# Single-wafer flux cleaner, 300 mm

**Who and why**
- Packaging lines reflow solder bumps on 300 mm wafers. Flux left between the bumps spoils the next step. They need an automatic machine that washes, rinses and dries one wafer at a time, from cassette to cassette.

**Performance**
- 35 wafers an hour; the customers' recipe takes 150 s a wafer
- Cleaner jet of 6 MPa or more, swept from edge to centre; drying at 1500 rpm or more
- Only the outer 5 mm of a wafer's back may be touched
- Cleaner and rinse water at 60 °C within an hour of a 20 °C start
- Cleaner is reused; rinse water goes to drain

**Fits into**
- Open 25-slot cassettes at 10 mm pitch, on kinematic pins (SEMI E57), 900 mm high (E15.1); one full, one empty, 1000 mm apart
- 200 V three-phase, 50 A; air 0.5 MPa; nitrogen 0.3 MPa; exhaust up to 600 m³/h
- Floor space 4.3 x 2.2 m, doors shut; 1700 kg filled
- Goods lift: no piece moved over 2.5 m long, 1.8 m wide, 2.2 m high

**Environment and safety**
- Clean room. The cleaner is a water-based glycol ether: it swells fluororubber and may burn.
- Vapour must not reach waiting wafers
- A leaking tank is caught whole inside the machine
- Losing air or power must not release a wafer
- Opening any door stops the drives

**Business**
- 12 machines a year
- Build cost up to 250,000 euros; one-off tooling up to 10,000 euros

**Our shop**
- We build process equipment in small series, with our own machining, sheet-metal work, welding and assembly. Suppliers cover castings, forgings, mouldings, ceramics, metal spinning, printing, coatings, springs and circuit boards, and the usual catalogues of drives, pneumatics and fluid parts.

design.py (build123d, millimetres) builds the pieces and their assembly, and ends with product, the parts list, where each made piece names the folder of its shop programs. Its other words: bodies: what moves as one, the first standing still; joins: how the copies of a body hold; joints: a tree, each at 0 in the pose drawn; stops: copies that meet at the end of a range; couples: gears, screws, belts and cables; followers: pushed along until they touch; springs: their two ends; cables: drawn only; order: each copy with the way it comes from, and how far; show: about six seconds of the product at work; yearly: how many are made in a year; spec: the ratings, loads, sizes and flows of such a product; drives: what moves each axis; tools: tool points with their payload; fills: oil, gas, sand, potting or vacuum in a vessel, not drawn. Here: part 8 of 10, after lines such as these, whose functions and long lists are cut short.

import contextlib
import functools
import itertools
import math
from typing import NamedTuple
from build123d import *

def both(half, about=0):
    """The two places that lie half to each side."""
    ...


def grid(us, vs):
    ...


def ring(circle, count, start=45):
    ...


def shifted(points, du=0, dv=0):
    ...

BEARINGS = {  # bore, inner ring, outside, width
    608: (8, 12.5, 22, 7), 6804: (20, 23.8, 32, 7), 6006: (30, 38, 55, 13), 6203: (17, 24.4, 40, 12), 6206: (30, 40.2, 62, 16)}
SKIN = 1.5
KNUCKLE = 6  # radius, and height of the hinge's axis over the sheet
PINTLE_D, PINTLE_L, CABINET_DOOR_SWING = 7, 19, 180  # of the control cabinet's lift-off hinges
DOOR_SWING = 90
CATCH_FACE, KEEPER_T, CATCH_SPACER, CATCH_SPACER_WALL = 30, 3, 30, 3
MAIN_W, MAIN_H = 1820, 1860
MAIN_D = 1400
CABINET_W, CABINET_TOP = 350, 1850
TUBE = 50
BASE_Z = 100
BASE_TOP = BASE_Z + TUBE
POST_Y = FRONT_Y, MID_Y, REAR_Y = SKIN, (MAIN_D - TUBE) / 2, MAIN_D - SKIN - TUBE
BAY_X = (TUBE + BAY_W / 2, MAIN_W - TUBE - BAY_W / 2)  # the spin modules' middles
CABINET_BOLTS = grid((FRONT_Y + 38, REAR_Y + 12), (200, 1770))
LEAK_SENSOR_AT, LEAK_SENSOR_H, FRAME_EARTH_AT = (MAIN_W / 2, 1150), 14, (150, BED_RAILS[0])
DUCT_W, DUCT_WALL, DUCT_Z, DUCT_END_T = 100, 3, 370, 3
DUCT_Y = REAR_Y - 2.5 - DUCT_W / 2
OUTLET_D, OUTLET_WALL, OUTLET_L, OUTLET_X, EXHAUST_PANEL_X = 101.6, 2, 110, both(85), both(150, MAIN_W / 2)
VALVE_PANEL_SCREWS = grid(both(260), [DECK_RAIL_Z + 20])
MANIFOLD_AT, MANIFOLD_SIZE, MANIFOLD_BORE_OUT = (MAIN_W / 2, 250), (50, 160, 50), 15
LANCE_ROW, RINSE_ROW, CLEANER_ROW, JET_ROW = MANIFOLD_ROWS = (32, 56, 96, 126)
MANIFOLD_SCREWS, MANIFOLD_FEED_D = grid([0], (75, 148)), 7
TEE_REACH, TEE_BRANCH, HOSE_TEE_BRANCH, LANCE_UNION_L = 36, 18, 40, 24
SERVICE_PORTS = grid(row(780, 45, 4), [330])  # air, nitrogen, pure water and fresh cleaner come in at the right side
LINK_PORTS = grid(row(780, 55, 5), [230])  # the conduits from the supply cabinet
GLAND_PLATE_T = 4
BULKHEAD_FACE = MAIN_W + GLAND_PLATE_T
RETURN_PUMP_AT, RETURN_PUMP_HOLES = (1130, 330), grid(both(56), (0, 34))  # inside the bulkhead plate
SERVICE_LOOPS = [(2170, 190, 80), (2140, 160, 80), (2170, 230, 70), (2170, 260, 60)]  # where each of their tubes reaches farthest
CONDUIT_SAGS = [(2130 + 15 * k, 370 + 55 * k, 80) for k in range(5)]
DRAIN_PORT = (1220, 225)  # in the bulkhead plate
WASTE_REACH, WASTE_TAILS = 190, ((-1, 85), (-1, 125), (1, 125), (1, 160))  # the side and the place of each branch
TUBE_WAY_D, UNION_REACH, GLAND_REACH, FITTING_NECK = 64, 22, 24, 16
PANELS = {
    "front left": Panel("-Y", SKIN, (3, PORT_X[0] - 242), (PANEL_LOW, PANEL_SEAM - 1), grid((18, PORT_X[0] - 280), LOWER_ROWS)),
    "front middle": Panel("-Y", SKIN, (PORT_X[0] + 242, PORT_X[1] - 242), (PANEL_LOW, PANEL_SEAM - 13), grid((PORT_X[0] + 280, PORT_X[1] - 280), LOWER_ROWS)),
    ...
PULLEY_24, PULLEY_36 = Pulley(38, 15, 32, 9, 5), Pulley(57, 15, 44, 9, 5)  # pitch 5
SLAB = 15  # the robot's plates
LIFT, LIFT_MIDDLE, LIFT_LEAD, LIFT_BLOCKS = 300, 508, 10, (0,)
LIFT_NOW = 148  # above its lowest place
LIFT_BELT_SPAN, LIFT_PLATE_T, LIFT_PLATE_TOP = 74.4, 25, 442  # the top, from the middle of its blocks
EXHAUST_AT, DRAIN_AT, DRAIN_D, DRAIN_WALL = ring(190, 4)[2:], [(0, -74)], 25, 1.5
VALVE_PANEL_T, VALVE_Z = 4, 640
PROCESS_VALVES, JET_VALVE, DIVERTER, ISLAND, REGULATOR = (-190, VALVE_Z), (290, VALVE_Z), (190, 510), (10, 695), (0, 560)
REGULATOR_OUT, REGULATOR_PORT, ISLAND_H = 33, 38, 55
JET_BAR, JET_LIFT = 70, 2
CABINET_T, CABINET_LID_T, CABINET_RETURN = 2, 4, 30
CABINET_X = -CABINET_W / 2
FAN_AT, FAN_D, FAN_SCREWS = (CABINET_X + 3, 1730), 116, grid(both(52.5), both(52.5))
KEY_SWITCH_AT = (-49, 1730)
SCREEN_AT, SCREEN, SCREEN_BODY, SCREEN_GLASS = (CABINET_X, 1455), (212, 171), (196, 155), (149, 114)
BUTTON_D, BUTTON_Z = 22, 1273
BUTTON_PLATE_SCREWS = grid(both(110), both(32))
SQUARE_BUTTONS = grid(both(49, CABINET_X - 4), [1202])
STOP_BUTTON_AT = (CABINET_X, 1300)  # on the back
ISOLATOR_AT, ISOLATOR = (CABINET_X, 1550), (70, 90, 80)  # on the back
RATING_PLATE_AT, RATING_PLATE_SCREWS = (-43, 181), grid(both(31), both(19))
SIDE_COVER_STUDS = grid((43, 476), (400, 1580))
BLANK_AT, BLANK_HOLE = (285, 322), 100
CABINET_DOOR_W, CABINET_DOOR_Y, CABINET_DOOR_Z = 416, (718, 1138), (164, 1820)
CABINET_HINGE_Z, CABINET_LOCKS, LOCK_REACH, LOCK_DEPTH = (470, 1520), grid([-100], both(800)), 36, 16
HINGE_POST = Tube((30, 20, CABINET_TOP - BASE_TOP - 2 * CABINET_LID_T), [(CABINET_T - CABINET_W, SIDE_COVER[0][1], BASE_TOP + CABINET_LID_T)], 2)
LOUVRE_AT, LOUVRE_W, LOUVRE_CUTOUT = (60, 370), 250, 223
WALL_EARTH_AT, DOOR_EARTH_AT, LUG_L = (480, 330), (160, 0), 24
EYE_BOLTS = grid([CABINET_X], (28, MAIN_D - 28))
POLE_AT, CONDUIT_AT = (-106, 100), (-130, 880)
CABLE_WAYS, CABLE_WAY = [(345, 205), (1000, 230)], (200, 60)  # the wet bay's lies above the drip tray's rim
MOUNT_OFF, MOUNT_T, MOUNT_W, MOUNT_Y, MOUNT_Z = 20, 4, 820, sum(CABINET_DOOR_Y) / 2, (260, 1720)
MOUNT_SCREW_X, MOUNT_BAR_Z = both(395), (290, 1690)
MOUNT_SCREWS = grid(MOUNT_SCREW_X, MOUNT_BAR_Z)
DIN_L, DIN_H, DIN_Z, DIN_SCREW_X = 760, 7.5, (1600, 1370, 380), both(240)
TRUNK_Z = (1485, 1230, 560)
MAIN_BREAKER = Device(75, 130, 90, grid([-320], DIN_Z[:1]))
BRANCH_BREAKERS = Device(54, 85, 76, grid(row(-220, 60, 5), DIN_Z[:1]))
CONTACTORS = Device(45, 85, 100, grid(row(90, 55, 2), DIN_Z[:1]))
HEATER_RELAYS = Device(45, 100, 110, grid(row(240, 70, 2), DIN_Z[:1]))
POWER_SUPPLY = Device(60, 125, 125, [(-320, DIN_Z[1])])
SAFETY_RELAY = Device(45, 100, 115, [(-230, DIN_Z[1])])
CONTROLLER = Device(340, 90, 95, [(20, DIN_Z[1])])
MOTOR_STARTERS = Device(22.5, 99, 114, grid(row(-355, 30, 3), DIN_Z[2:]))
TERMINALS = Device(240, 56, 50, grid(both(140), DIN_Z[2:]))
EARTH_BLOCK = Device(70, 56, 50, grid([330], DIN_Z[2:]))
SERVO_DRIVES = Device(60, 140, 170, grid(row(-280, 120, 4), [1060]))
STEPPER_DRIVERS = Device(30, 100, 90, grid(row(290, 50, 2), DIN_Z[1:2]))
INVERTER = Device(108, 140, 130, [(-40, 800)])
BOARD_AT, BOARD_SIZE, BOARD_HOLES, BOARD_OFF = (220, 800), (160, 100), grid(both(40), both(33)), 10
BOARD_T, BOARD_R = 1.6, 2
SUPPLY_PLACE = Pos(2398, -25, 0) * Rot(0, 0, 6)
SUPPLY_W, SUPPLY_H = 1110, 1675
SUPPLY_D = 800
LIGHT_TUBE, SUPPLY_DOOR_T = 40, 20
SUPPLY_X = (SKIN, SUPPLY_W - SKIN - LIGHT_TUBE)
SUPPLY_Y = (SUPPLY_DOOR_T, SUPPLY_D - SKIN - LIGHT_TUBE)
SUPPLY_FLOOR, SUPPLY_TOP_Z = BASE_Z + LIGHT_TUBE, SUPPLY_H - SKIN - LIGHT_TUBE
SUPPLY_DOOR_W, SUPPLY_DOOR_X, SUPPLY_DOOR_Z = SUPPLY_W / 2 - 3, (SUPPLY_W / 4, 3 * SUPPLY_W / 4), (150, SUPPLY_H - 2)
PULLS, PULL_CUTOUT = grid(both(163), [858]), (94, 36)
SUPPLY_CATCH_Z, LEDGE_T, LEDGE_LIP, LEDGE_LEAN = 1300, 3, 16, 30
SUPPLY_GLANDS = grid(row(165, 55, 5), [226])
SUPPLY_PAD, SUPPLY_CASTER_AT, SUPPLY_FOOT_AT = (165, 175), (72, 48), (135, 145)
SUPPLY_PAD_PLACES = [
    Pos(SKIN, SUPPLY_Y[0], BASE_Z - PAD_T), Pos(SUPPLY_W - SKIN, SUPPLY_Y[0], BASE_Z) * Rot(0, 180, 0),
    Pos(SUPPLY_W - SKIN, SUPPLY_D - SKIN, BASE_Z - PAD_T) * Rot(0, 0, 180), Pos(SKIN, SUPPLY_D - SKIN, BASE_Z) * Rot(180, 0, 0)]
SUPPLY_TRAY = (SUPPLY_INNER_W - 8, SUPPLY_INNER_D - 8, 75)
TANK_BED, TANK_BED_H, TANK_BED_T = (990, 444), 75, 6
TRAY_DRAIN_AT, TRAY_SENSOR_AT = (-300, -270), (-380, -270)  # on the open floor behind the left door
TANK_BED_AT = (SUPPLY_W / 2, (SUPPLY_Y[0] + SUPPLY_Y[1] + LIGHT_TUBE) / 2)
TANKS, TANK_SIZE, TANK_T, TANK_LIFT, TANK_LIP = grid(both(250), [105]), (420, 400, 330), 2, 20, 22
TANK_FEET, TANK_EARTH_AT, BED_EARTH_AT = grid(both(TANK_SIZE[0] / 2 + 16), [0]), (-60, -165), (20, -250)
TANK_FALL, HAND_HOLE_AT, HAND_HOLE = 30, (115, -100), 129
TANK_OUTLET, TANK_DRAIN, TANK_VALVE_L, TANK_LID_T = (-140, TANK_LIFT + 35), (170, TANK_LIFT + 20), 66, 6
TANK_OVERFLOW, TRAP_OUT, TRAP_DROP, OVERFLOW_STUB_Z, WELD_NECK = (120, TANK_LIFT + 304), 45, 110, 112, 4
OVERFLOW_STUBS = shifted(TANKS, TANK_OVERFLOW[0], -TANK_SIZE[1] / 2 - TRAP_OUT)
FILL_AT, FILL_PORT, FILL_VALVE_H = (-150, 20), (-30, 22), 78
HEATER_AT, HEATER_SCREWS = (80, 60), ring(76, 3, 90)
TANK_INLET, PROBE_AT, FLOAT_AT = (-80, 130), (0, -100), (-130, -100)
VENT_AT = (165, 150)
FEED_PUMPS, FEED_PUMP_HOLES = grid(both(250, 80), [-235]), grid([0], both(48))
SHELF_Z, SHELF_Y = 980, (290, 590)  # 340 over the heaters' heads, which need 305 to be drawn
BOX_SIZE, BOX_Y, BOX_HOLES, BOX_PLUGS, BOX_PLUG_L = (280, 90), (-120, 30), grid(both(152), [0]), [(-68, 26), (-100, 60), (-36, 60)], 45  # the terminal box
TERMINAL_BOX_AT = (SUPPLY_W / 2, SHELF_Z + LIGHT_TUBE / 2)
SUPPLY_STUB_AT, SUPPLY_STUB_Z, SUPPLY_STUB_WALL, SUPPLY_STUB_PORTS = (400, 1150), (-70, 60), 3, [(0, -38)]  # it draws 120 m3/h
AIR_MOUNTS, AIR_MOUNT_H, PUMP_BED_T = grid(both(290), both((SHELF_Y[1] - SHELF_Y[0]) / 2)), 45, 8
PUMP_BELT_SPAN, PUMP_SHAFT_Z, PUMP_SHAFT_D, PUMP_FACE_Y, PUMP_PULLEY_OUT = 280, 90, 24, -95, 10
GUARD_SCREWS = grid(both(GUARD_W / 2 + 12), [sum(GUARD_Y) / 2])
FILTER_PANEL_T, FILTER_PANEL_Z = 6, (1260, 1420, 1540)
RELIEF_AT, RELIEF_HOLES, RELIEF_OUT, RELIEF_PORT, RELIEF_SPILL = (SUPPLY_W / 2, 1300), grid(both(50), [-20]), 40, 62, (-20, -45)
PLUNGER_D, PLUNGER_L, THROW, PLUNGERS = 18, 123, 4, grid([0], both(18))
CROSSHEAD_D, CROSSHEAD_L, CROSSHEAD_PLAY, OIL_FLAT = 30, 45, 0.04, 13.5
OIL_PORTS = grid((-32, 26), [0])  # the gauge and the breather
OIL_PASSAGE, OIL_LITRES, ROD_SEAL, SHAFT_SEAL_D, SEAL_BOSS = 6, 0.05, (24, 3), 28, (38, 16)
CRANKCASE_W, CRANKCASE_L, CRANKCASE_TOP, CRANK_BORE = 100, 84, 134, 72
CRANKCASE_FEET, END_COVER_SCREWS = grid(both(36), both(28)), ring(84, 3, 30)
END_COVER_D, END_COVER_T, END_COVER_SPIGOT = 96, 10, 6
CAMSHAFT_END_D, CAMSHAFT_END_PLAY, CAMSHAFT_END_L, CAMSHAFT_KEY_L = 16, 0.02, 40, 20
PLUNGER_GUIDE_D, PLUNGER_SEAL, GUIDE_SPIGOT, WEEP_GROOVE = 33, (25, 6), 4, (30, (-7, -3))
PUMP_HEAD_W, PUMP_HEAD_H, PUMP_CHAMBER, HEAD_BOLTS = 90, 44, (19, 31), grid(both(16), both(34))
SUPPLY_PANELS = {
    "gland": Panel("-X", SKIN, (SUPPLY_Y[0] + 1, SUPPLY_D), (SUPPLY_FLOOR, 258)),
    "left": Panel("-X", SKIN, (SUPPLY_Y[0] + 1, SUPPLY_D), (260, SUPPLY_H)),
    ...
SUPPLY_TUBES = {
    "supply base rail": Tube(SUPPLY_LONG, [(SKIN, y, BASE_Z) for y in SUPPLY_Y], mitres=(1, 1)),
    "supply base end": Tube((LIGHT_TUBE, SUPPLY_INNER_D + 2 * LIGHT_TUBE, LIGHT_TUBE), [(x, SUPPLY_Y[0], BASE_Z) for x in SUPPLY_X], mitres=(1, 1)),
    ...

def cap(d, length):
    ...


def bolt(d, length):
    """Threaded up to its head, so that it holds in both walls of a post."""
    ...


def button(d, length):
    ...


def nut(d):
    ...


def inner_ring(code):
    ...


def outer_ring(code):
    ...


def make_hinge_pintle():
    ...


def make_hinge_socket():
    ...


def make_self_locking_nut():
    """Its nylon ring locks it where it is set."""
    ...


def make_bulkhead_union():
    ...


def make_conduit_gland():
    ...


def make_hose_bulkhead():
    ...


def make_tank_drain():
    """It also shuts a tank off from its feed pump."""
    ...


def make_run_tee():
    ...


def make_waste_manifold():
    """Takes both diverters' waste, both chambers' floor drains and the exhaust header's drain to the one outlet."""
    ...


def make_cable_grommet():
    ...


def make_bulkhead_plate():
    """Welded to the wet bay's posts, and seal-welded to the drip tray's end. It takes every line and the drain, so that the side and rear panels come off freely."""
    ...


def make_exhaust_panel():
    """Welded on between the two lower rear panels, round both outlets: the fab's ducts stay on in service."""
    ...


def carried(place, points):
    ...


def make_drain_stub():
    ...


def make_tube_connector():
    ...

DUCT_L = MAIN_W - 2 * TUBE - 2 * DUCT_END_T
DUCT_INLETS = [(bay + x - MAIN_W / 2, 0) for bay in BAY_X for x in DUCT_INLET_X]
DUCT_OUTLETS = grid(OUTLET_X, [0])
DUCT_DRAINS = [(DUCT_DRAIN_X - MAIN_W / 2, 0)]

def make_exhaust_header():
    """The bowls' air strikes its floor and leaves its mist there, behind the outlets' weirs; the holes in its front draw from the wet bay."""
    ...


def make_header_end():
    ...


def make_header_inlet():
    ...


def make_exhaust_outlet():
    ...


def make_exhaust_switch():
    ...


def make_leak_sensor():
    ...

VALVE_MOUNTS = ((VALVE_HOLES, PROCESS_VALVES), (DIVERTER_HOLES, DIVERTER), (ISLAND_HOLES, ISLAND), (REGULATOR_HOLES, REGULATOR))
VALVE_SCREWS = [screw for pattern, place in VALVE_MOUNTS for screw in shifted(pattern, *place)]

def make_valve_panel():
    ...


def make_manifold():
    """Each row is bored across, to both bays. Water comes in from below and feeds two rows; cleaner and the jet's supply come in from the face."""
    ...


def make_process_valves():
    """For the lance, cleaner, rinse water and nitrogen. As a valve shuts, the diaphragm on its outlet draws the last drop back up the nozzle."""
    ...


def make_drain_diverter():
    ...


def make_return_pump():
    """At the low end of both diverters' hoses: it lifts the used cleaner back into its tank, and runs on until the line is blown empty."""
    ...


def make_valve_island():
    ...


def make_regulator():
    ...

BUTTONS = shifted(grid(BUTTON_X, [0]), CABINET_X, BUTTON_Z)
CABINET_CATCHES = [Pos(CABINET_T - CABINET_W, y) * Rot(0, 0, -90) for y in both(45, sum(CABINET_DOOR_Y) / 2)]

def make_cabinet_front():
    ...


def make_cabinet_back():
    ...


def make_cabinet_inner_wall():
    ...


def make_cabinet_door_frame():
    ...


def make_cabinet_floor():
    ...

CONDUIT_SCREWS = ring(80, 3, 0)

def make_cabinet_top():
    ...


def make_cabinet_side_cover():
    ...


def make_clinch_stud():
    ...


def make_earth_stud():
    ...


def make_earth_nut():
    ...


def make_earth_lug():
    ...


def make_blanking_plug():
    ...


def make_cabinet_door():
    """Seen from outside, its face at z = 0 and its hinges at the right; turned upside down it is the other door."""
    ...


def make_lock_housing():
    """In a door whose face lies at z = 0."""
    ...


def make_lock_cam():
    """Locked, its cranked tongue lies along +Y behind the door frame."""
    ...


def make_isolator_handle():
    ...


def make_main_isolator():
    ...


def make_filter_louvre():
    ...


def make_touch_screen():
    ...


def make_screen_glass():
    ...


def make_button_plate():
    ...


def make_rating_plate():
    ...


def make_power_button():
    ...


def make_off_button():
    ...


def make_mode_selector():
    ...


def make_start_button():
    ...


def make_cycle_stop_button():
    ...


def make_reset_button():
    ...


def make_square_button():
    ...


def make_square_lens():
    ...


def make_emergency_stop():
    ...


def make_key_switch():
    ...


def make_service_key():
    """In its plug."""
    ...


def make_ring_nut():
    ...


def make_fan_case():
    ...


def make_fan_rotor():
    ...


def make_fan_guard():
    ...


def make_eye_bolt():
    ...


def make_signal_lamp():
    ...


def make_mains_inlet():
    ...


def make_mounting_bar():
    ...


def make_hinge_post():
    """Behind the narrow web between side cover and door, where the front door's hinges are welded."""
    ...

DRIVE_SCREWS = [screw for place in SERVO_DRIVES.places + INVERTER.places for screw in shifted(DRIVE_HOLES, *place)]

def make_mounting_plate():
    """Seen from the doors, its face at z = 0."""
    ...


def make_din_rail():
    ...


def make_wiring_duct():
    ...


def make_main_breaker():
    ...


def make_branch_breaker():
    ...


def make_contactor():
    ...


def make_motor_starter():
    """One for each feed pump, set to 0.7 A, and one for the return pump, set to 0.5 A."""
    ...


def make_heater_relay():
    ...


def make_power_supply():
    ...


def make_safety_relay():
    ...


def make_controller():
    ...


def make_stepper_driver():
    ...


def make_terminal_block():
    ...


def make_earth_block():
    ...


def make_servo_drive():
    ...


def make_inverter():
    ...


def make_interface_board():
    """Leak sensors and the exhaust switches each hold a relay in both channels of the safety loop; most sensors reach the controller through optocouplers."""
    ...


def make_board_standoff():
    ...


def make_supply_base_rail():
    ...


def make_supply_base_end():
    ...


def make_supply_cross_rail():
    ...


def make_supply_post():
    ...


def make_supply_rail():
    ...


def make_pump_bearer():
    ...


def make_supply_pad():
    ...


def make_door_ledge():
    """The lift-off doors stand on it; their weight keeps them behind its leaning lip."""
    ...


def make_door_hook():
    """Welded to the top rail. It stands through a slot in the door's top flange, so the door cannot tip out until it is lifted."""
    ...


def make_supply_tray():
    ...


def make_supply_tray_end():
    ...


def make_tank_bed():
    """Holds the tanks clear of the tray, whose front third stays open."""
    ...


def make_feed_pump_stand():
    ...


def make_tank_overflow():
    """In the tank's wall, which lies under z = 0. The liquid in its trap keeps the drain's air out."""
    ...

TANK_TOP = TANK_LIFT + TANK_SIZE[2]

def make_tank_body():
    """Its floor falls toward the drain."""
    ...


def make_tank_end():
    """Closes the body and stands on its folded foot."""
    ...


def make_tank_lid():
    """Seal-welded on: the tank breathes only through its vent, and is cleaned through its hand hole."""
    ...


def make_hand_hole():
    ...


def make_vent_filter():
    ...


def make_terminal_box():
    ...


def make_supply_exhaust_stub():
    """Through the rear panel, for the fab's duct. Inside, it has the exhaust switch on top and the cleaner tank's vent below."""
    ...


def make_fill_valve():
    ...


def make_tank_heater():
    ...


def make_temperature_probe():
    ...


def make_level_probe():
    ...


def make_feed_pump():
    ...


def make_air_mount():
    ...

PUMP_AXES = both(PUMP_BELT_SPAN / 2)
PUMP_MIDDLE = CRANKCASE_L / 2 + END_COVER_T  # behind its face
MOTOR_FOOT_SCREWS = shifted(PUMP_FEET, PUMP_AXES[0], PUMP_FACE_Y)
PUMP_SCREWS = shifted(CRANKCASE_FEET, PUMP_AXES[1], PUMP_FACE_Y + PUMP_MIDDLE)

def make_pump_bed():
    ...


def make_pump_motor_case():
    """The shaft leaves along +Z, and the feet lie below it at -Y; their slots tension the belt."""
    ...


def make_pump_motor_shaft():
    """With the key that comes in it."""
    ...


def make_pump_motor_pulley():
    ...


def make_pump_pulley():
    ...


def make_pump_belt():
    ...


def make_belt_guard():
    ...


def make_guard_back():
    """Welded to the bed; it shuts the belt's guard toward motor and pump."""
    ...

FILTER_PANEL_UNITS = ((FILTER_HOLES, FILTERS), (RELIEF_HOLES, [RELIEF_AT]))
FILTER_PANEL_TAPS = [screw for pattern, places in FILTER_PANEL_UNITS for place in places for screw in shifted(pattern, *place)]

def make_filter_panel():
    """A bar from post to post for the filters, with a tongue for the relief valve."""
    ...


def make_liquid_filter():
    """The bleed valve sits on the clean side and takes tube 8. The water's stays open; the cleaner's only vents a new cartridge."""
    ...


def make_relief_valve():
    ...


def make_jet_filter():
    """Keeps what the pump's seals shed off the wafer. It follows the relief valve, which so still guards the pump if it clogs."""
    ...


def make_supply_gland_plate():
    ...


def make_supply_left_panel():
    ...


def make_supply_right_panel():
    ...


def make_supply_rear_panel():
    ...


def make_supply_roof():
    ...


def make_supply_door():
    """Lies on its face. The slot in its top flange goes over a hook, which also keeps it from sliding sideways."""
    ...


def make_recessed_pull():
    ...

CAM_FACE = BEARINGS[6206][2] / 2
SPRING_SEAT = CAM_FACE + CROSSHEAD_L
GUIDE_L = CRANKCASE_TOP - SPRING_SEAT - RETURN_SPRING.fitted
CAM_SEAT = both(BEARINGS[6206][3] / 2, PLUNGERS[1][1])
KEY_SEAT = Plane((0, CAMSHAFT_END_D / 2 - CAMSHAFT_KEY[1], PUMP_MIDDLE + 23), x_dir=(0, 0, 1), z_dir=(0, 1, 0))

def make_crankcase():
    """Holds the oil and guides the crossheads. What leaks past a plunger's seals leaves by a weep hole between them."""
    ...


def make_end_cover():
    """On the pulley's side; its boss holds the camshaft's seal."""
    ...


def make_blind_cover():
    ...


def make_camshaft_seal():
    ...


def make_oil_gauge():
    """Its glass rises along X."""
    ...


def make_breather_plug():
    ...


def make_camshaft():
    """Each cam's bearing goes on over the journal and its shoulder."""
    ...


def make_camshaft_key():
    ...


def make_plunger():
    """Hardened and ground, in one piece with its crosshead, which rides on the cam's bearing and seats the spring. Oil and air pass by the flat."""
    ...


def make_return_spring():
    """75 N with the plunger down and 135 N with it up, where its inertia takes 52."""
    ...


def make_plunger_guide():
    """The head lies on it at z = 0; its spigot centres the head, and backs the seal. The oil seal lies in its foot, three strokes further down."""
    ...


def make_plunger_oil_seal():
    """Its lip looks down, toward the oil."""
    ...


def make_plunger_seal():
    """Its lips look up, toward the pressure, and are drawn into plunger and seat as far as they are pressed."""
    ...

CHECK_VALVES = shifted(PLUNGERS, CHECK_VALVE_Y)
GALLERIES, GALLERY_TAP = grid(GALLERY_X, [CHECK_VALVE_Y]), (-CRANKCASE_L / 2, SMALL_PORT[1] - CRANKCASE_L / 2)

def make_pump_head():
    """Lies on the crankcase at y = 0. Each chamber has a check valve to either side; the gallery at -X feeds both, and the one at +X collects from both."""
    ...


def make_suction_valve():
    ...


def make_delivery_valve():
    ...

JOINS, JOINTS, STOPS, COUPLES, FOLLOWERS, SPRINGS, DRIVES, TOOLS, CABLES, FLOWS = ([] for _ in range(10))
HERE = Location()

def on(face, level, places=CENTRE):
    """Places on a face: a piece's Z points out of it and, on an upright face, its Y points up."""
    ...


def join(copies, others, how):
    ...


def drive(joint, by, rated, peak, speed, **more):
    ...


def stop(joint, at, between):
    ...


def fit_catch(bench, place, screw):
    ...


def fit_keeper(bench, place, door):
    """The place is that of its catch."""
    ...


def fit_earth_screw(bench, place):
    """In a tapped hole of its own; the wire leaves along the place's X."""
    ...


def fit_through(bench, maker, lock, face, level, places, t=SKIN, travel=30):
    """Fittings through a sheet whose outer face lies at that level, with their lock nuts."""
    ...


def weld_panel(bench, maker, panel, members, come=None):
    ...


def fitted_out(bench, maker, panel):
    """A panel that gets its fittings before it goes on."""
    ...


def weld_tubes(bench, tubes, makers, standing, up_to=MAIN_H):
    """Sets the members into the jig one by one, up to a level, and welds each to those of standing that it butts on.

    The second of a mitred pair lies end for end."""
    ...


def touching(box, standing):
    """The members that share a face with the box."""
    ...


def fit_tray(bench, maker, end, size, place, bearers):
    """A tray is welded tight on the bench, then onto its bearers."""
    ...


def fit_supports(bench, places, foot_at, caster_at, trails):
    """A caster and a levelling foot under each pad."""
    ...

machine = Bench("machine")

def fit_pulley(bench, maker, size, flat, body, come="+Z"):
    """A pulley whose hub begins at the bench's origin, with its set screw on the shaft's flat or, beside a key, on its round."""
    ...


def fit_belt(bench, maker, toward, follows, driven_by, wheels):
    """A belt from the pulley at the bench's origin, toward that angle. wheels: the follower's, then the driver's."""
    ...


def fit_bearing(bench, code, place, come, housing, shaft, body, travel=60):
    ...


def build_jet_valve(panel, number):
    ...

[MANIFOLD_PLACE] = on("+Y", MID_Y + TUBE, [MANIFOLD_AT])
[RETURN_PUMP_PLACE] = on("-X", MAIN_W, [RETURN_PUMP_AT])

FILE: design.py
def build_wet_bay():
    duct = machine.aside("exhaust header", Pos(MAIN_W / 2, DUCT_Y, DUCT_Z))
    header = duct.put(make_exhaust_header)
    for x, come, post in zip(both((DUCT_L + DUCT_END_T) / 2), ("-X", "+X"), ("Rear left post-1", "Rear post-2")):
        join(duct.put(make_header_end, Pos(x, 0), come), header + [post], "weld")
    outlets = duct.mount(make_exhaust_outlet, "+Y", DUCT_W / 2, DUCT_OUTLETS) + duct.mount(make_drain_stub, "-Z", -DUCT_W / 2, DUCT_DRAINS)
    join(duct.mount(make_header_inlet, "+Z", DUCT_W / 2, DUCT_INLETS) + outlets, header, "weld")
    machine.fit(duct, [(0, -200, 0), (MAIN_W, 0, 0)])
    weld_panel(machine, make_exhaust_panel, PANELS["exhaust"], ["Rear post-1", "Base rear rail-1"])
    weld_panel(machine, make_bulkhead_plate, PANELS["bulkhead"], ["Middle side post-2", "Rear post-2", "Drip tray end-2"])
    fit_through(machine, make_hose_bulkhead, make_waste_manifold, "+X", BULKHEAD_FACE, [DRAIN_PORT], GLAND_PLATE_T)
    machine.mount(make_bulkhead_union, "+X", BULKHEAD_FACE, SERVICE_PORTS, 30)
    machine.mount(make_conduit_gland, "+X", BULKHEAD_FACE, LINK_PORTS, 30)
    machine.put(make_return_pump, RETURN_PUMP_PLACE, "-X")
    machine.at(RETURN_PUMP_PLACE).mount(button(4, 10), "+Z", 5, RETURN_PUMP_HOLES)
    machine.at(duct.place).mount(make_exhaust_switch, "+Z", DUCT_W / 2)
    join(machine.mount(make_leak_sensor, "+Z", BASE_TOP + SKIN, [LEAK_SENSOR_AT]), ["Drip tray-1"], "glue")
    for number, x in enumerate(BAY_X, 1):
        panel = machine.aside(f"valve panel {number}", Pos(x, MID_Y + TUBE))
        panel.put(make_valve_panel)
        for maker, (_, place) in zip((make_process_valves, make_drain_diverter, make_valve_island, make_regulator), VALVE_MOUNTS):
            panel.mount(maker, "+Y", VALVE_PANEL_T, [place])
        panel.mount(button(4, 10), "+Y", VALVE_PANEL_T + 5, VALVE_SCREWS)
        build_jet_valve(panel, number)
        panel.mount(make_run_tee, "-X", REGULATOR[0] - REGULATOR_PORT, [(VALVE_PANEL_T + REGULATOR_OUT, REGULATOR[1])], 20)
        machine.fit(panel, [(0, 200, 0), (0, 0, 450), (0, 520, 0)])
        machine.mount(cap(6, 12), "+Y", MID_Y + TUBE + VALVE_PANEL_T, shifted(VALVE_PANEL_SCREWS, x))

    wide, _, deep = MANIFOLD_SIZE
    manifold = machine.aside("manifold", MANIFOLD_PLACE)
    manifold.put(make_manifold)
    for face, level in zip(("-X", "+X"), both(wide / 2)):
        manifold.mount(make_tube_connector, face, level, grid(MANIFOLD_ROWS, [MANIFOLD_BORE_OUT]))
    manifold.mount(make_tube_connector, "+Z", deep, [(0, JET_ROW)])
    manifold.mount(make_bulkhead_union, "+Z", deep, [(0, CLEANER_ROW)])
    manifold.mount(make_bulkhead_union, "-Y", 0, [(0, MANIFOLD_BORE_OUT)])
    machine.fit(manifold, [(0, 200, 0), (0, 0, MAIN_H)])
    machine.at(MANIFOLD_PLACE).mount(bolt(6, 100), "+Z", deep, MANIFOLD_SCREWS)


def build_switchgear(plate):
    """What the mounting plate carries; the devices slide onto their rails from the end."""
    sheet = plate.put(make_mounting_plate)
    posts = shifted(BOARD_HOLES, *BOARD_AT)
    join(plate.put(make_board_standoff, on("+Z", -MOUNT_T, posts), "-Z"), sheet, "press")
    for maker, rows, floor in ((make_din_rail, DIN_Z, 1), (make_wiring_duct, TRUNK_Z, 2)):
        plate.mount(maker, "+Z", 0, grid([0], rows))
        plate.mount(button(4, 8), "+Z", floor, grid(DIN_SCREW_X, rows), 70)
    for maker, device in (
            (make_main_breaker, MAIN_BREAKER), (make_branch_breaker, BRANCH_BREAKERS), (make_contactor, CONTACTORS),
            (make_heater_relay, HEATER_RELAYS), (make_power_supply, POWER_SUPPLY), (make_safety_relay, SAFETY_RELAY), (make_controller, CONTROLLER),
            (make_stepper_driver, STEPPER_DRIVERS), (make_motor_starter, MOTOR_STARTERS), (make_terminal_block, TERMINALS), (make_earth_block, EARTH_BLOCK)):
        join(plate.put(maker, on("+Z", 0, device.places), "+X", DIN_L), [f"Din rail-{DIN_Z.index(device.places[0][1]) + 1}"], "clamp")
    for maker, device in ((make_servo_drive, SERVO_DRIVES), (make_inverter, INVERTER)):
        plate.mount(maker, "+Z", 0, device.places)
    plate.mount(button(4, 8), "+Z", 4, DRIVE_SCREWS, 150)
    plate.put(make_interface_board, Pos(*BOARD_AT, BOARD_OFF - MOUNT_T))
    plate.mount(button(3, 6), "+Z", BOARD_OFF - MOUNT_T + BOARD_T, posts)


MOUNTING_FACE = on("-X", -CABINET_T - MOUNT_OFF - MOUNT_T, [(MOUNT_Y, 0)])[0]
CABINET_DOOR_PLACES = [place * Rot(0, 0, 180 * k) for k, place in enumerate(on("-X", -CABINET_W, grid(CABINET_DOOR_Y, [sum(CABINET_DOOR_Z) / 2])))]
WALL_EARTH = on("-X", -CABINET_T, [WALL_EARTH_AT])[0] * Rot(0, 0, -90)
DOOR_EARTHS = [on("-Z", -CABINET_T, [DOOR_EARTH_AT])[0] * Rot(0, 0, turn) for turn in (90, -90)]


def fit_earth(bench, sheet, place):
    """A stud of its own on a bare spot of the sheet; the wire leaves downward."""
    spot = bench.at(place)
    join(spot.put(make_earth_stud, Pos(0, 0, -CABINET_T), "-Z", 20), sheet, "press")
    spot.put(make_earth_lug, travel=20)
    spot.mount(make_earth_nut, "+Z", 1, travel=20)


def cabinet_hinges(k):
    """Of a door: each place has its X toward the door."""
    way = 1 - 2 * k
    pin_y = CABINET_DOOR_Y[k] - way * (CABINET_DOOR_W / 2 + 2)
    return [Plane((-CABINET_W - KNUCKLE, pin_y, z), x_dir=(0, way, 0)).location for z in CABINET_HINGE_Z]


def build_cabinet():
    """Shell and doors are each welded complete with their halves of the hinges, then powder coated, and only then fitted out."""
    cabinet = machine.aside("control cabinet")
    shell = cabinet.aside("cabinet shell")
    floor = shell.put(make_cabinet_floor, Pos(0, 0, BASE_TOP))
    ends = shell.put(make_cabinet_front, come="-Y") + shell.put(make_cabinet_back, Pos(-CABINET_W, MAIN_D) * Rot(0, 0, 180), "+Y")
    wall = shell.put(make_cabinet_inner_wall, come="+X")
    join(shell.mount(make_mounting_bar, "-X", -CABINET_T, grid([MOUNT_Y], MOUNT_BAR_Z)), wall, "weld")
    frame = shell.put(make_cabinet_door_frame, Pos(-CABINET_W, 0), "-X")
    post = shell.put(make_hinge_post, Pos(*HINGE_POST.corners[0]))
    join(post, floor + frame, "weld")
    roof = shell.aside("cabinet top", Pos(0, 0, CABINET_TOP - CABINET_LID_T))
    top = roof.put(make_cabinet_top)
    join(roof.mount(nut(12), "-Z", 0, EYE_BOLTS), top, "weld")
    shell.fit(roof)
    join(floor + top, ends + wall + frame, "weld")
    join(ends, wall + frame, "weld")
    pintles = [shell.put(make_hinge_pintle, cabinet_hinges(k), "-X") for k in range(2)]
    join(pintles[0] + pintles[1], frame, "weld")
    cabinet.fit(shell)

    fit_earth(cabinet, wall, WALL_EARTH)
    join(cabinet.mount(make_cable_grommet, "-X", -CABINET_T, CABLE_WAYS), wall, "snap")
    plate = cabinet.aside("switchgear", MOUNTING_FACE)
    build_switchgear(plate)
    cabinet.fit(plate, "-X", 400)
    cabinet.at(MOUNTING_FACE).mount(cap(6, 12), "+Z", 0, MOUNT_SCREWS)

    face = cabinet.at(on("-Y", 0)[0])
    screen = face.unit(make_touch_screen, make_screen_glass, Pos(*SCREEN_AT))
    join(screen[:1], ends[:1], "snap")
    join(screen[1:], screen[:1], "glue")
    for maker, place, screws in ((make_button_plate, (CABINET_X, BUTTON_Z), BUTTON_PLATE_SCREWS), (make_rating_plate, RATING_PLATE_AT, RATING_PLATE_SCREWS)):
        face.put(maker, Pos(*place))
        face.mount(button(3, 6), "+Z", 1, shifted(screws, *place))
    for maker, place in zip((make_power_button, make_off_button, make_mode_selector, make_start_button, make_cycle_stop_button, make_reset_button), BUTTONS):
        face.put(maker, Pos(*place, 1))
    for place in SQUARE_BUTTONS:
        face.unit(make_square_button, make_square_lens, Pos(*place))
    face.unit(make_key_switch, make_service_key, Pos(*KEY_SWITCH_AT))
    face.mount(make_ring_nut, "-Z", -CABINET_T, [*BUTTONS, *SQUARE_BUTTONS, KEY_SWITCH_AT])
    fit_through(cabinet, make_emergency_stop, make_ring_nut, "+Y", MAIN_D, [STOP_BUTTON_AT], CABINET_T, 60)
    cabinet.mount(make_isolator_handle, "+Y", MAIN_D, [ISOLATOR_AT], 30)
    cabinet.put(make_main_isolator, on("-Y", MAIN_D - CABINET_T, [ISOLATOR_AT]), [(0, -80, 0), (-400, 0, 0)])
    hole = face.at(Pos(*FAN_AT))
    fan = hole.unit(make_fan_case, make_fan_rotor, Pos(0, 0, -CABINET_T), "-Z", body="fan")
    hole.put(make_fan_guard)
    hole.mount(button(4, 10), "+Z", 1.6, FAN_SCREWS)
    hole.joint("fan", "hinge", "+Z", at=(0, 0, -25))
    drive("fan", fan, 0.015, 0.03, 15000)

    cabinet.mount(make_eye_bolt, "+Z", CABINET_TOP, EYE_BOLTS)
    cabinet.put(make_signal_lamp, Pos(*POLE_AT, CABINET_TOP))
    cabinet.put(make_mains_inlet, Pos(*CONDUIT_AT, CABINET_TOP))
    cabinet.mount(button(4, 8), "+Z", CABINET_TOP + 4, shifted(CONDUIT_SCREWS, *CONDUIT_AT))
    catches = [fit_catch(cabinet, Pos(0, 0, BASE_TOP + CABINET_LID_T) * place, button(4, 10)) for place in CABINET_CATCHES]
    machine.fit(cabinet, "-X", 400)
    for y, z in CABINET_BOLTS:
        machine.put(bolt(6, 55), on("-X", -CABINET_T, [(y, z)]), [(-80, 0, 0), (0, math.copysign(100, MOUNT_Y - y), 0), (-400, 0, 0)])

    side = machine.aside("side cover", Pos(-CABINET_W, 0))
    cover = side.put(make_cabinet_side_cover)
    join(side.put(make_clinch_stud, on("+X", -CABINET_T, SIDE_COVER_STUDS), "-X"), cover, "press")
    join(side.mount(make_blanking_plug, "-X", -CABINET_T, [BLANK_AT]), cover, "snap")
    machine.fit(side, "-X")
    for y, z in SIDE_COVER_STUDS:
        machine.put(make_self_locking_nut, on("+X", CABINET_T - CABINET_W, [(y, z)]), [(40, 0, 0), (0, MOUNT_Y - y, 0), (-100, 0, 0)])

    middle = sum(CABINET_DOOR_Z) / 2
    for k, axis in enumerate(("+Z", "-Z")):
        name, locks = f"cabinet door {k + 1}", [f"cabinet lock {k + 1}{letter}" for letter in "ab"]
        weldment, pin = machine.aside(name, body=name), machine.at(cabinet_hinges(k)[0])
        leaf = weldment.at(CABINET_DOOR_PLACES[k])
        door = leaf.put(make_cabinet_door)
        join(weldment.put(make_hinge_socket, cabinet_hinges(k), "-X"), door, "weld")
        fit_earth(leaf, door, DOOR_EARTHS[k])
        machine.fit(leaf, [(0, 0, PINTLE_L + 5), (-100, 0, 0)])
        machine.steps[-1]["turn"] = {"at": pin.spot(), "axis": pin.way(axis), "angle": DOOR_SWING}  # it is lowered onto its pins half open
        pin.joint(name, "hinge", axis, (0, CABINET_DOOR_SWING), (0, 0, PINTLE_L / 2), holds_by="hand", lifts_off=True, after=dict.fromkeys(locks, 90))
        stop(name, 0, door + catches[k])
        stop(name, CABINET_DOOR_SWING, door + pintles[k][:1])
        hung, opening = machine.at(leaf.place, name), (LOUVRE_AT[0], LOUVRE_AT[1] - middle)
        for lock, (u, v), turn in zip(locks, CABINET_LOCKS, (180, 0)):
            way_out = [(0, 0, -20), (opening[0] - u, opening[1] - v, 0), (0, 0, 80)]
            parts = hung.unit(make_lock_housing, make_lock_cam, Pos(u, v) * Rot(0, 0, turn), way_out, body=lock)
            hung.mount(make_ring_nut, "+Z", 0, [(u, v)])
            hung.joint(lock, "hinge", "+Z", at=(u, v, -12), holds_by=parts)
        join(hung.put(make_filter_louvre, Pos(*opening)), door, "snap")


def build_tank(bed, number, place):
    tank = bed.aside(f"tank {number}", Pos(*place))
    body, ends = tank.put(make_tank_body), []
    for turn, come in ((0, "+X"), (180, "-X")):
        ends += tank.put(make_tank_end, Rot(0, 0, turn), come)
    join(ends, body, "weld")
    for maker, port in ((make_tank_drain, TANK_OUTLET), (make_tank_drain, TANK_DRAIN), (make_tank_overflow, TANK_OVERFLOW)):
        join(tank.mount(maker, "-Y", -TANK_SIZE[1] / 2, [port]), body, "weld")
    lid = tank.at(Pos(0, 0, TANK_TOP + TANK_T))
    top = lid.put(make_tank_lid)
    join(top, body + ends + lid.mount(make_hand_hole, "+Z", TANK_LID_T, [HAND_HOLE_AT]), "weld")
    inlet, vent = ((make_run_tee, make_bulkhead_union), (make_tube_connector, make_vent_filter))[number - 1]
    for maker, spot in ((inlet, TANK_INLET), (vent, VENT_AT), (make_fill_valve, FILL_AT), (make_temperature_probe, PROBE_AT), (make_level_probe, FLOAT_AT),
            (make_tank_heater, HEATER_AT)):
        lid.mount(maker, "+Z", TANK_LID_T, [spot], 320)
    lid.mount(button(4, 10), "+Z", TANK_LID_T + 5, shifted(HEATER_SCREWS, *HEATER_AT))
    fit_earth_screw(lid, Pos(0, 0, TANK_LID_T) * TANK_EARTH)
    bed.fit(tank, [(0, 0, 30), (0, -780, 0)])
    bed.mount(cap(6, 12), "+Z", TANK_T, shifted(TANK_FEET, *place), TANK_TOP + 20)


SUPPLY_CATCHES = [Plane((x, SKIN + KEEPER_T, SUPPLY_CATCH_Z), x_dir=(0, 0, -way), z_dir=(way, 0, 0)).location for x, way in ((SUPPLY_X[0] + LIGHT_TUBE, 1), (SUPPLY_X[1], -1))]
TANK_BED_PLACE = Pos(*TANK_BED_AT, SUPPLY_FLOOR + SKIN + TANK_BED_H)
BED_EARTH, TANK_EARTH = Pos(*BED_EARTH_AT) * Rot(0, 0, 90), Pos(*TANK_EARTH_AT) * Rot(0, 0, 180)
PUMP_BED_PLACE = Pos(SUPPLY_W / 2, sum(SHELF_Y) / 2, SHELF_Z + LIGHT_TUBE + AIR_MOUNT_H + PUMP_BED_T)
[TERMINAL_BOX_PLACE], [SUPPLY_STUB_PLACE] = on("-Y", SHELF_Y[0] - LIGHT_TUBE / 2, [TERMINAL_BOX_AT]), on("+Y", SUPPLY_D, [SUPPLY_STUB_AT])


def build_pump(face):
    pump = face.aside("pressure pump", Pos(0, 0, -PUMP_MIDDLE))
    pump.put(make_crankcase)
    rotor = pump.aside("camshaft", body="pump")
    shaft, cams = rotor.put(make_camshaft), []
    ends = [Rot(0, 180, 0), HERE]
    for k, end in enumerate(ends, 1):
        seat = rotor.at(end * Pos(THROW, 0, CAM_SEAT[0]))
        rings = seat.at(body=f"cam ring {k}").unit(outer_ring(6206), inner_ring(6206), travel=100, body="pump")
        join(rings[1:], shaft, "press")
        seat.joint(f"cam ring {k}", "hinge", "+Z", at=(0, 0, BEARINGS[6206][3] / 2))
        cams.append(rings[0])
    pump.fit(rotor, travel=120)
    for k, (end, maker) in enumerate(zip(ends, (make_blind_cover, make_end_cover)), 1):
        side = pump.at(end * Pos(0, 0, CRANKCASE_L / 2))
        lid = side.aside(f"end cover {k}")
        cover = lid.put(maker)
        fit_bearing(lid, 6203, Pos(0, 0, -END_COVER_SPIGOT), "-Z", cover, shaft, "pump")
        side.fit(lid, travel=80)
        side.mount(cap(5, 16), "+Z", END_COVER_T - 5.5, END_COVER_SCREWS)
    join(side.put(make_camshaft_seal, on("-Z", SEAL_BOSS[1])), cover, "press")
    for maker, port in zip((make_oil_gauge, make_breather_plug), OIL_PORTS):
        pump.mount(maker, "+X", CRANKCASE_W / 2, [port])
    for k, (place, cam) in enumerate(zip(on("+Y", 0, PLUNGERS), cams), 1):
        name, bore = f"plunger {k}", pump.at(place * Rot(0, 0, 180))
        [plunger] = bore.put(make_plunger, Pos(0, 0, CAM_FACE), travel=120, body=name)
        [spring] = bore.put(make_return_spring, Pos(0, 0, SPRING_SEAT), travel=90)
        guide = bore.aside(f"plunger guide {k}", Pos(0, 0, CRANKCASE_TOP))
        join(guide.put(make_plunger_guide), guide.put(make_plunger_oil_seal, Pos(0, 0, -GUIDE_L), "-Z"), "press")
        bore.fit(guide)
        bore.put(make_plunger_seal, Pos(0, 0, CRANKCASE_TOP + GUIDE_SPIGOT))
        bore.joint(name, "slide", "+Z", both(THROW), (0, 0, CAM_FACE + CROSSHEAD_L / 2))
        FOLLOWERS.append({"joint": name, "between": [plunger, cam], "toward": -1})
        SPRINGS.append({"copy": spring, "from": ["frame", bore.spot(z=CRANKCASE_TOP - GUIDE_L)], "to": [name, bore.spot(z=SPRING_SEAT)]})
    head = pump.at(Pos(0, CRANKCASE_TOP))
    head.put(make_pump_head, come="+Y")
    head.mount(bolt(6, 55), "+Y", PUMP_HEAD_H, HEAD_BOLTS)
    for maker, side, level in zip((make_suction_valve, make_delivery_valve), ("-X", "+X"), both(PUMP_HEAD_W / 2)):
        head.mount(maker, side, level, CHECK_VALVES)
    for maker, gallery in zip((make_run_tee, make_tube_connector), GALLERIES):
        head.mount(maker, "-Z", GALLERY_TAP[0], [gallery])
    inlet, outlet = (head.spot(*place, GALLERY_TAP[0] - 2) for place in GALLERIES)
    FLOWS.append({"of": "water", "bar": JET_BAR, "in": inlet, "out": outlet, "bore": 2})
    return pump


PUMP_FACES = on("-Y", PUMP_FACE_Y, grid(PUMP_AXES, [PUMP_SHAFT_Z]))


def build_pump_set(supply):
    shelf = supply.at(PUMP_BED_PLACE)
    shelf.mount(make_air_mount, "+Z", -PUMP_BED_T - AIR_MOUNT_H, AIR_MOUNTS)
    bed = shelf.aside("pump set")
    join(bed.put(make_pump_bed), bed.put(make_guard_back), "weld")
    faces = [bed.at(place) for place in PUMP_FACES]
    motor = faces[0].unit(make_pump_motor_case, make_pump_motor_shaft, come="-Z", travel=320, body="pump motor")
    bed.mount(cap(8, 20), "+Z", 10, MOTOR_FOOT_SCREWS, 260)
    faces[1].fit(build_pump(faces[1]), "-Z", 320)
    bed.mount(cap(8, 20), "-Z", -PUMP_BED_T, PUMP_SCREWS)
    faces[1].put(make_camshaft_key, Pos(0, 0, -PUMP_MIDDLE) * KEY_SEAT.location, "+Y", body="pump")
    wheels = []
    for face, name, maker, shaft in zip(faces, ("pump motor", "pump"), (make_pump_motor_pulley, make_pump_pulley), (PUMP_SHAFT_D, CAMSHAFT_END_D)):
        wheels += fit_pulley(face.at(Pos(0, 0, PUMP_PULLEY_OUT)), maker, PULLEY_36, shaft / 2, name)
        face.joint(name, "hinge", "+Z", at=(0, 0, -10))
    fit_belt(faces[0].at(Pos(0, 0, PUMP_PULLEY_OUT)), make_pump_belt, 0, "pump motor", "pump", wheels)
    drive("pump", motor, 8, 16, 10380)
    bed.put(make_belt_guard, travel=140)
    bed.mount(button(4, 8), "+Z", SKIN, GUARD_SCREWS)
    shelf.fit(bed, [(0, 0, 10), (0, -650, 0)])
    shelf.mount(cap(6, 20), "+Z", 0, AIR_MOUNTS)

def build_supply():
    supply, tubes = machine.aside("supply cabinet", SUPPLY_PLACE), {}
    weld_tubes(supply, SUPPLY_TUBES, [make_supply_base_rail, make_supply_base_end, make_supply_cross_rail], tubes, BASE_Z)
    for place in SUPPLY_PAD_PLACES:
        xs, ys = (sorted(span) for span in zip(*carried(place, [(0, 0), SUPPLY_PAD])))
        join(supply.put(make_supply_pad, place, "-Z"), touching([xs, ys, (0, BASE_Z)], tubes), "weld")
    tray = fit_tray(supply, make_supply_tray, make_supply_tray_end, SUPPLY_TRAY, Pos(*TANK_BED_AT, SUPPLY_FLOOR), ["Supply cross rail-1", "Supply cross rail-2"])
    bed = supply.at(TANK_BED_PLACE)
    under = supply.at(Pos(*TANK_BED_AT))
    join(tray, under.mount(make_drain_stub, "+Z", OVERFLOW_STUB_Z, OVERFLOW_STUBS), "weld")  # a tank's overflow above, the fab's drain for that liquid below
    join(tray, under.mount(make_tank_drain, "-Z", SUPPLY_FLOOR, [TRAY_DRAIN_AT]), "weld")  # flush with the floor; its handwheel looks forward
    for maker in (make_tank_bed, make_feed_pump_stand):
        join(tray, bed.put(maker, travel=100), "weld")
    for level in (SHELF_Z, SUPPLY_TOP_Z):
        weld_tubes(supply, SUPPLY_TUBES, [make_supply_post, make_supply_rail, make_supply_cross_rail, make_pump_bearer], tubes, level)
    ledge = supply.put(make_door_ledge, Pos(SUPPLY_W / 2, 0, SUPPLY_DOOR_Z[0]), "-Y")
    join(ledge, ["Supply rail-1"], "weld")
    join(supply.put(make_door_hook, [Pos(x, 0) for x in SUPPLY_DOOR_X], "-Y"), ["Supply rail-2"], "weld")
    left, right, rear = ([f"Supply post-{k}" for k in pair] for pair in ((1, 2), (3, 4), (2, 4)))
    panel = supply.at(Pos(0, SUPPLY_Y[1]))
    join(panel.put(make_filter_panel, come=[(0, -200, 0), (SUPPLY_W, 0, 0)]), rear, "weld")
    for maker, key, members in ((make_supply_gland_plate, "gland", left), (make_supply_left_panel, "left", left), (make_supply_right_panel, "right", right),
            (make_supply_roof, "roof", ["Supply rail-2", "Supply rail-3"])):
        weld_panel(supply, maker, SUPPLY_PANELS[key], members)
    fit_supports(supply, SUPPLY_PAD_PLACES, SUPPLY_FOOT_AT, SUPPLY_CASTER_AT, (0, 0, 0, 0))

    for maker, (_, places) in zip((make_liquid_filter, make_relief_valve), FILTER_PANEL_UNITS):
        panel.mount(maker, "-Y", -FILTER_PANEL_T, places, SUPPLY_D)
    panel.mount(cap(6, 12), "-Y", -FILTER_PANEL_T - 5, FILTER_PANEL_TAPS, SUPPLY_D)
    panel.put(make_jet_filter, on("-X", RELIEF_AT[0] - RELIEF_PORT, [(-FILTER_PANEL_T - RELIEF_OUT, RELIEF_AT[1])]), [(-20, 0, 0), (0, -SUPPLY_D, 0)])
    join(bed.mount(make_leak_sensor, "+Z", -TANK_BED_H, [TRAY_SENSOR_AT]), tray, "glue")
    fit_earth_screw(bed, BED_EARTH)
    for number, place in enumerate(TANKS, 1):
        build_tank(bed, number, place)
    bed.mount(make_feed_pump, "+Z", 0, FEED_PUMPS)
    bed.mount(cap(6, 12), "+Z", 4, [screw for place in FEED_PUMPS for screw in shifted(FEED_PUMP_HOLES, *place)])
    build_pump_set(supply)
    supply.put(make_terminal_box, TERMINAL_BOX_PLACE, "-Y", 300)
    supply.at(TERMINAL_BOX_PLACE).mount(cap(6, 12), "+Z", 5, BOX_HOLES, 300)

    for place in SUPPLY_CATCHES:
        fit_catch(supply, place, button(4, 10))
    supply.mount(make_conduit_gland, "-X", SKIN - GLAND_PLATE_T, SUPPLY_GLANDS, 30)
    with fitted_out(supply, make_supply_rear_panel, SUPPLY_PANELS["rear"]) as sheet:
        stub = sheet.at(SUPPLY_STUB_PLACE)
        join(stub.put(make_supply_exhaust_stub, travel=80), ["Supply rear panel-1"], "weld")
        stub.mount(make_exhaust_switch, "+Y", OUTLET_D / 2, SUPPLY_STUB_PORTS)
        stub.mount(make_bulkhead_union, "-Y", -OUTLET_D / 2, SUPPLY_STUB_PORTS)
    for k, x in enumerate(SUPPLY_DOOR_X):
        name = f"supply door {k + 1}"
        leaf = supply.aside(name, Pos(x, 0), name)
        door = leaf.put(make_supply_door, on("+Y", 0))
        fit_keeper(leaf, Pos(-x, 0) * SUPPLY_CATCHES[k], door)
        join(leaf.mount(make_recessed_pull, "-Y", 0, PULLS), door, "snap")
        up_and_out = (0, *ring(2, 1, 90 + LEDGE_LEAN)[0])
        supply.fit(leaf, up_and_out, 100)
        supply.joint(name, "slide", up_and_out, (0, 300), (x, 0, SUPPLY_DOOR_Z[0]), loose=True)
        stop(name, 0, door + ledge)
    machine.fit(supply, "+X", 200)


# ======================================================================================================================
# Pipes, hoses and cables: a diameter and a finish. Hose clips, cable ties and the nuts at bought units' ports are not drawn
# ======================================================================================================================
PIPE, JET_HOSE = (12, "stainless steel"), (8, "stainless steel")
LIQUID_TUBE, ARM_TUBE, DRAIN_HOSE, EXHAUST_HOSE = (12, "white plastic"), (8, "white plastic"), (DRAIN_D, "white plastic"), (52, "grey plastic")
AIR_MAIN, AIR_TUBE, NITROGEN_TUBE = (12, "#4f7fc0 plastic"), (6, "#4f7fc0 plastic"), (12, "#2f8f78 plastic")
CONDUIT, MAINS_LEAD, LINK_CABLE = (26, "black plastic"), (22, "black rubber"), (12, "black rubber")
FEEDER_CORE = (6.5, "black plastic")  # 10 mm2, one for each phase from the main breaker through both contactors
POWER_WIRES, MOTOR_CABLE, SIGNAL_CABLE, SWITCH_LEAD = (8, "black plastic"), (9, "#d9731a plastic"), (6, "grey plastic"), (4, "black plastic")
PILOT_TUBE, EARTH_WIRE, MAIN_EARTH = (4, "#4f7fc0 plastic"), (4, "#9fb520 plastic"), (9, "#9fb520 plastic")

VALVE_FACE = MID_Y + TUBE + VALVE_PANEL_T
BEND = 10 * ARM_TUBE[0]
TERMINAL_X = -CABINET_T - MOUNT_OFF - MOUNT_T - 25
SHELF_TOP = LIFT_MIDDLE + LIFT_NOW - LIFT / 2 + LIFT_PLATE_TOP + SLAB
supply_side, manifold, return_pump = (machine.at(place) for place in (SUPPLY_PLACE, MANIFOLD_PLACE, RETURN_PUMP_PLACE))
terminal_box, waste = supply_side.at(TERMINAL_BOX_PLACE), machine.at(on("-X", MAIN_W, [DRAIN_PORT])[0])
to_waste = [waste.via((-side, 0, 0), side * HOSE_TEE_BRANCH, 0, z) for side, z in WASTE_TAILS] + [waste.via("-Z", z=WASTE_REACH)]


def lay(kind, *through):
    CABLES.append({"d": kind[0], "finish": kind[1], "through": list(through)})


def beside(route, by):
    """The same way, for a line that is tied to the first."""
    return [[body, [a + b for a, b in zip(spot, by)], way] for body, spot, way in route]


def link_port(k, way="-X"):
    return machine.via(way, BULKHEAD_FACE - FITTING_NECK, *LINK_PORTS[k])


def tee_ends(bench, face, level, place, reach, branch, way=1):
    """The run and the branch of a tee that stands on that face, for lines that leave it (1) or come to it (-1)."""
    fitting = bench.at(on(face, level, [place])[0])
    return fitting.via((0, 0, way), z=reach), fitting.via((-way, 0, 0), -branch, 0, reach / 2)


def supply_gland(k, way="-X"):
    return supply_side.via(way, SKIN - GLAND_PLATE_T + FITTING_NECK, *SUPPLY_GLANDS[k])


def from_service(k):
    return machine.via("-X", BULKHEAD_FACE - FITTING_NECK, *SERVICE_PORTS[k])


def from_cabinet(way, lane):
    """From the terminals, through one of the two windows in the cabinet's wall."""
    y, z = shifted(CABLE_WAYS, 14 * lane)[way]
    return machine.via("-Z", TERMINAL_X, MOUNT_Y + TERMINALS.places[way][0] + 14 * lane, DIN_Z[2] - TERMINALS.height / 2), machine.via("-Z", CABINET_X / 2 - 20, y,
        z + 60), machine.via("+X", 0, y, z)


def conduit_run(k):
    """From the main unit to the supply cabinet."""
    return machine.via((1, 0, -0.4), BULKHEAD_FACE + GLAND_REACH, *LINK_PORTS[k]), machine.via((1, -1.2, 0), *CONDUIT_SAGS[k]), supply_side.via((1, 0, 0.4),
        SKIN - GLAND_PLATE_T - GLAND_REACH, *SUPPLY_GLANDS[k])


def to_catch(bench, place):
    return bench.at(place).via("-Y", 0, 22, 11)


def to_lug(bench, place=HERE):
    return bench.at(place).via("-X", LUG_L - 8, 0, 3.5)


def lay_outside():
    """The conduits sag between the cabinets; the service tubes loop under the main unit to the floor's outlets."""
    for k in range(len(LINK_PORTS)):
        lay(CONDUIT, *conduit_run(k))
    for kind, port, (x, y, z) in zip((AIR_MAIN, NITROGEN_TUBE, LIQUID_TUBE, LIQUID_TUBE), SERVICE_PORTS, SERVICE_LOOPS):
        lay(kind, machine.via("+X", BULKHEAD_FACE + UNION_REACH, *port), machine.via((0.5, -1, -0.5), x - 90, y + 170, z + 170), machine.via((0, -1, -1), x, y, z),
            machine.via((-1, 0.4, 0), MAIN_W + 100, y + 20, kind[0] / 2), machine.via((-1, 0.4, 0), MAIN_W - 100, y + 100, kind[0] / 2))


def over_tanks(conduit):
    """From a conduit up the cabinet's left side."""
    return supply_gland(conduit, "+X"), *(supply_side.via("+Z", 64, SUPPLY_GLANDS[conduit][0], z) for z in (290, 560))


tank_bed, supply_stub = supply_side.at(TANK_BED_PLACE), supply_side.at(SUPPLY_STUB_PLACE * Pos(0, 0, SUPPLY_STUB_PORTS[0][1]))
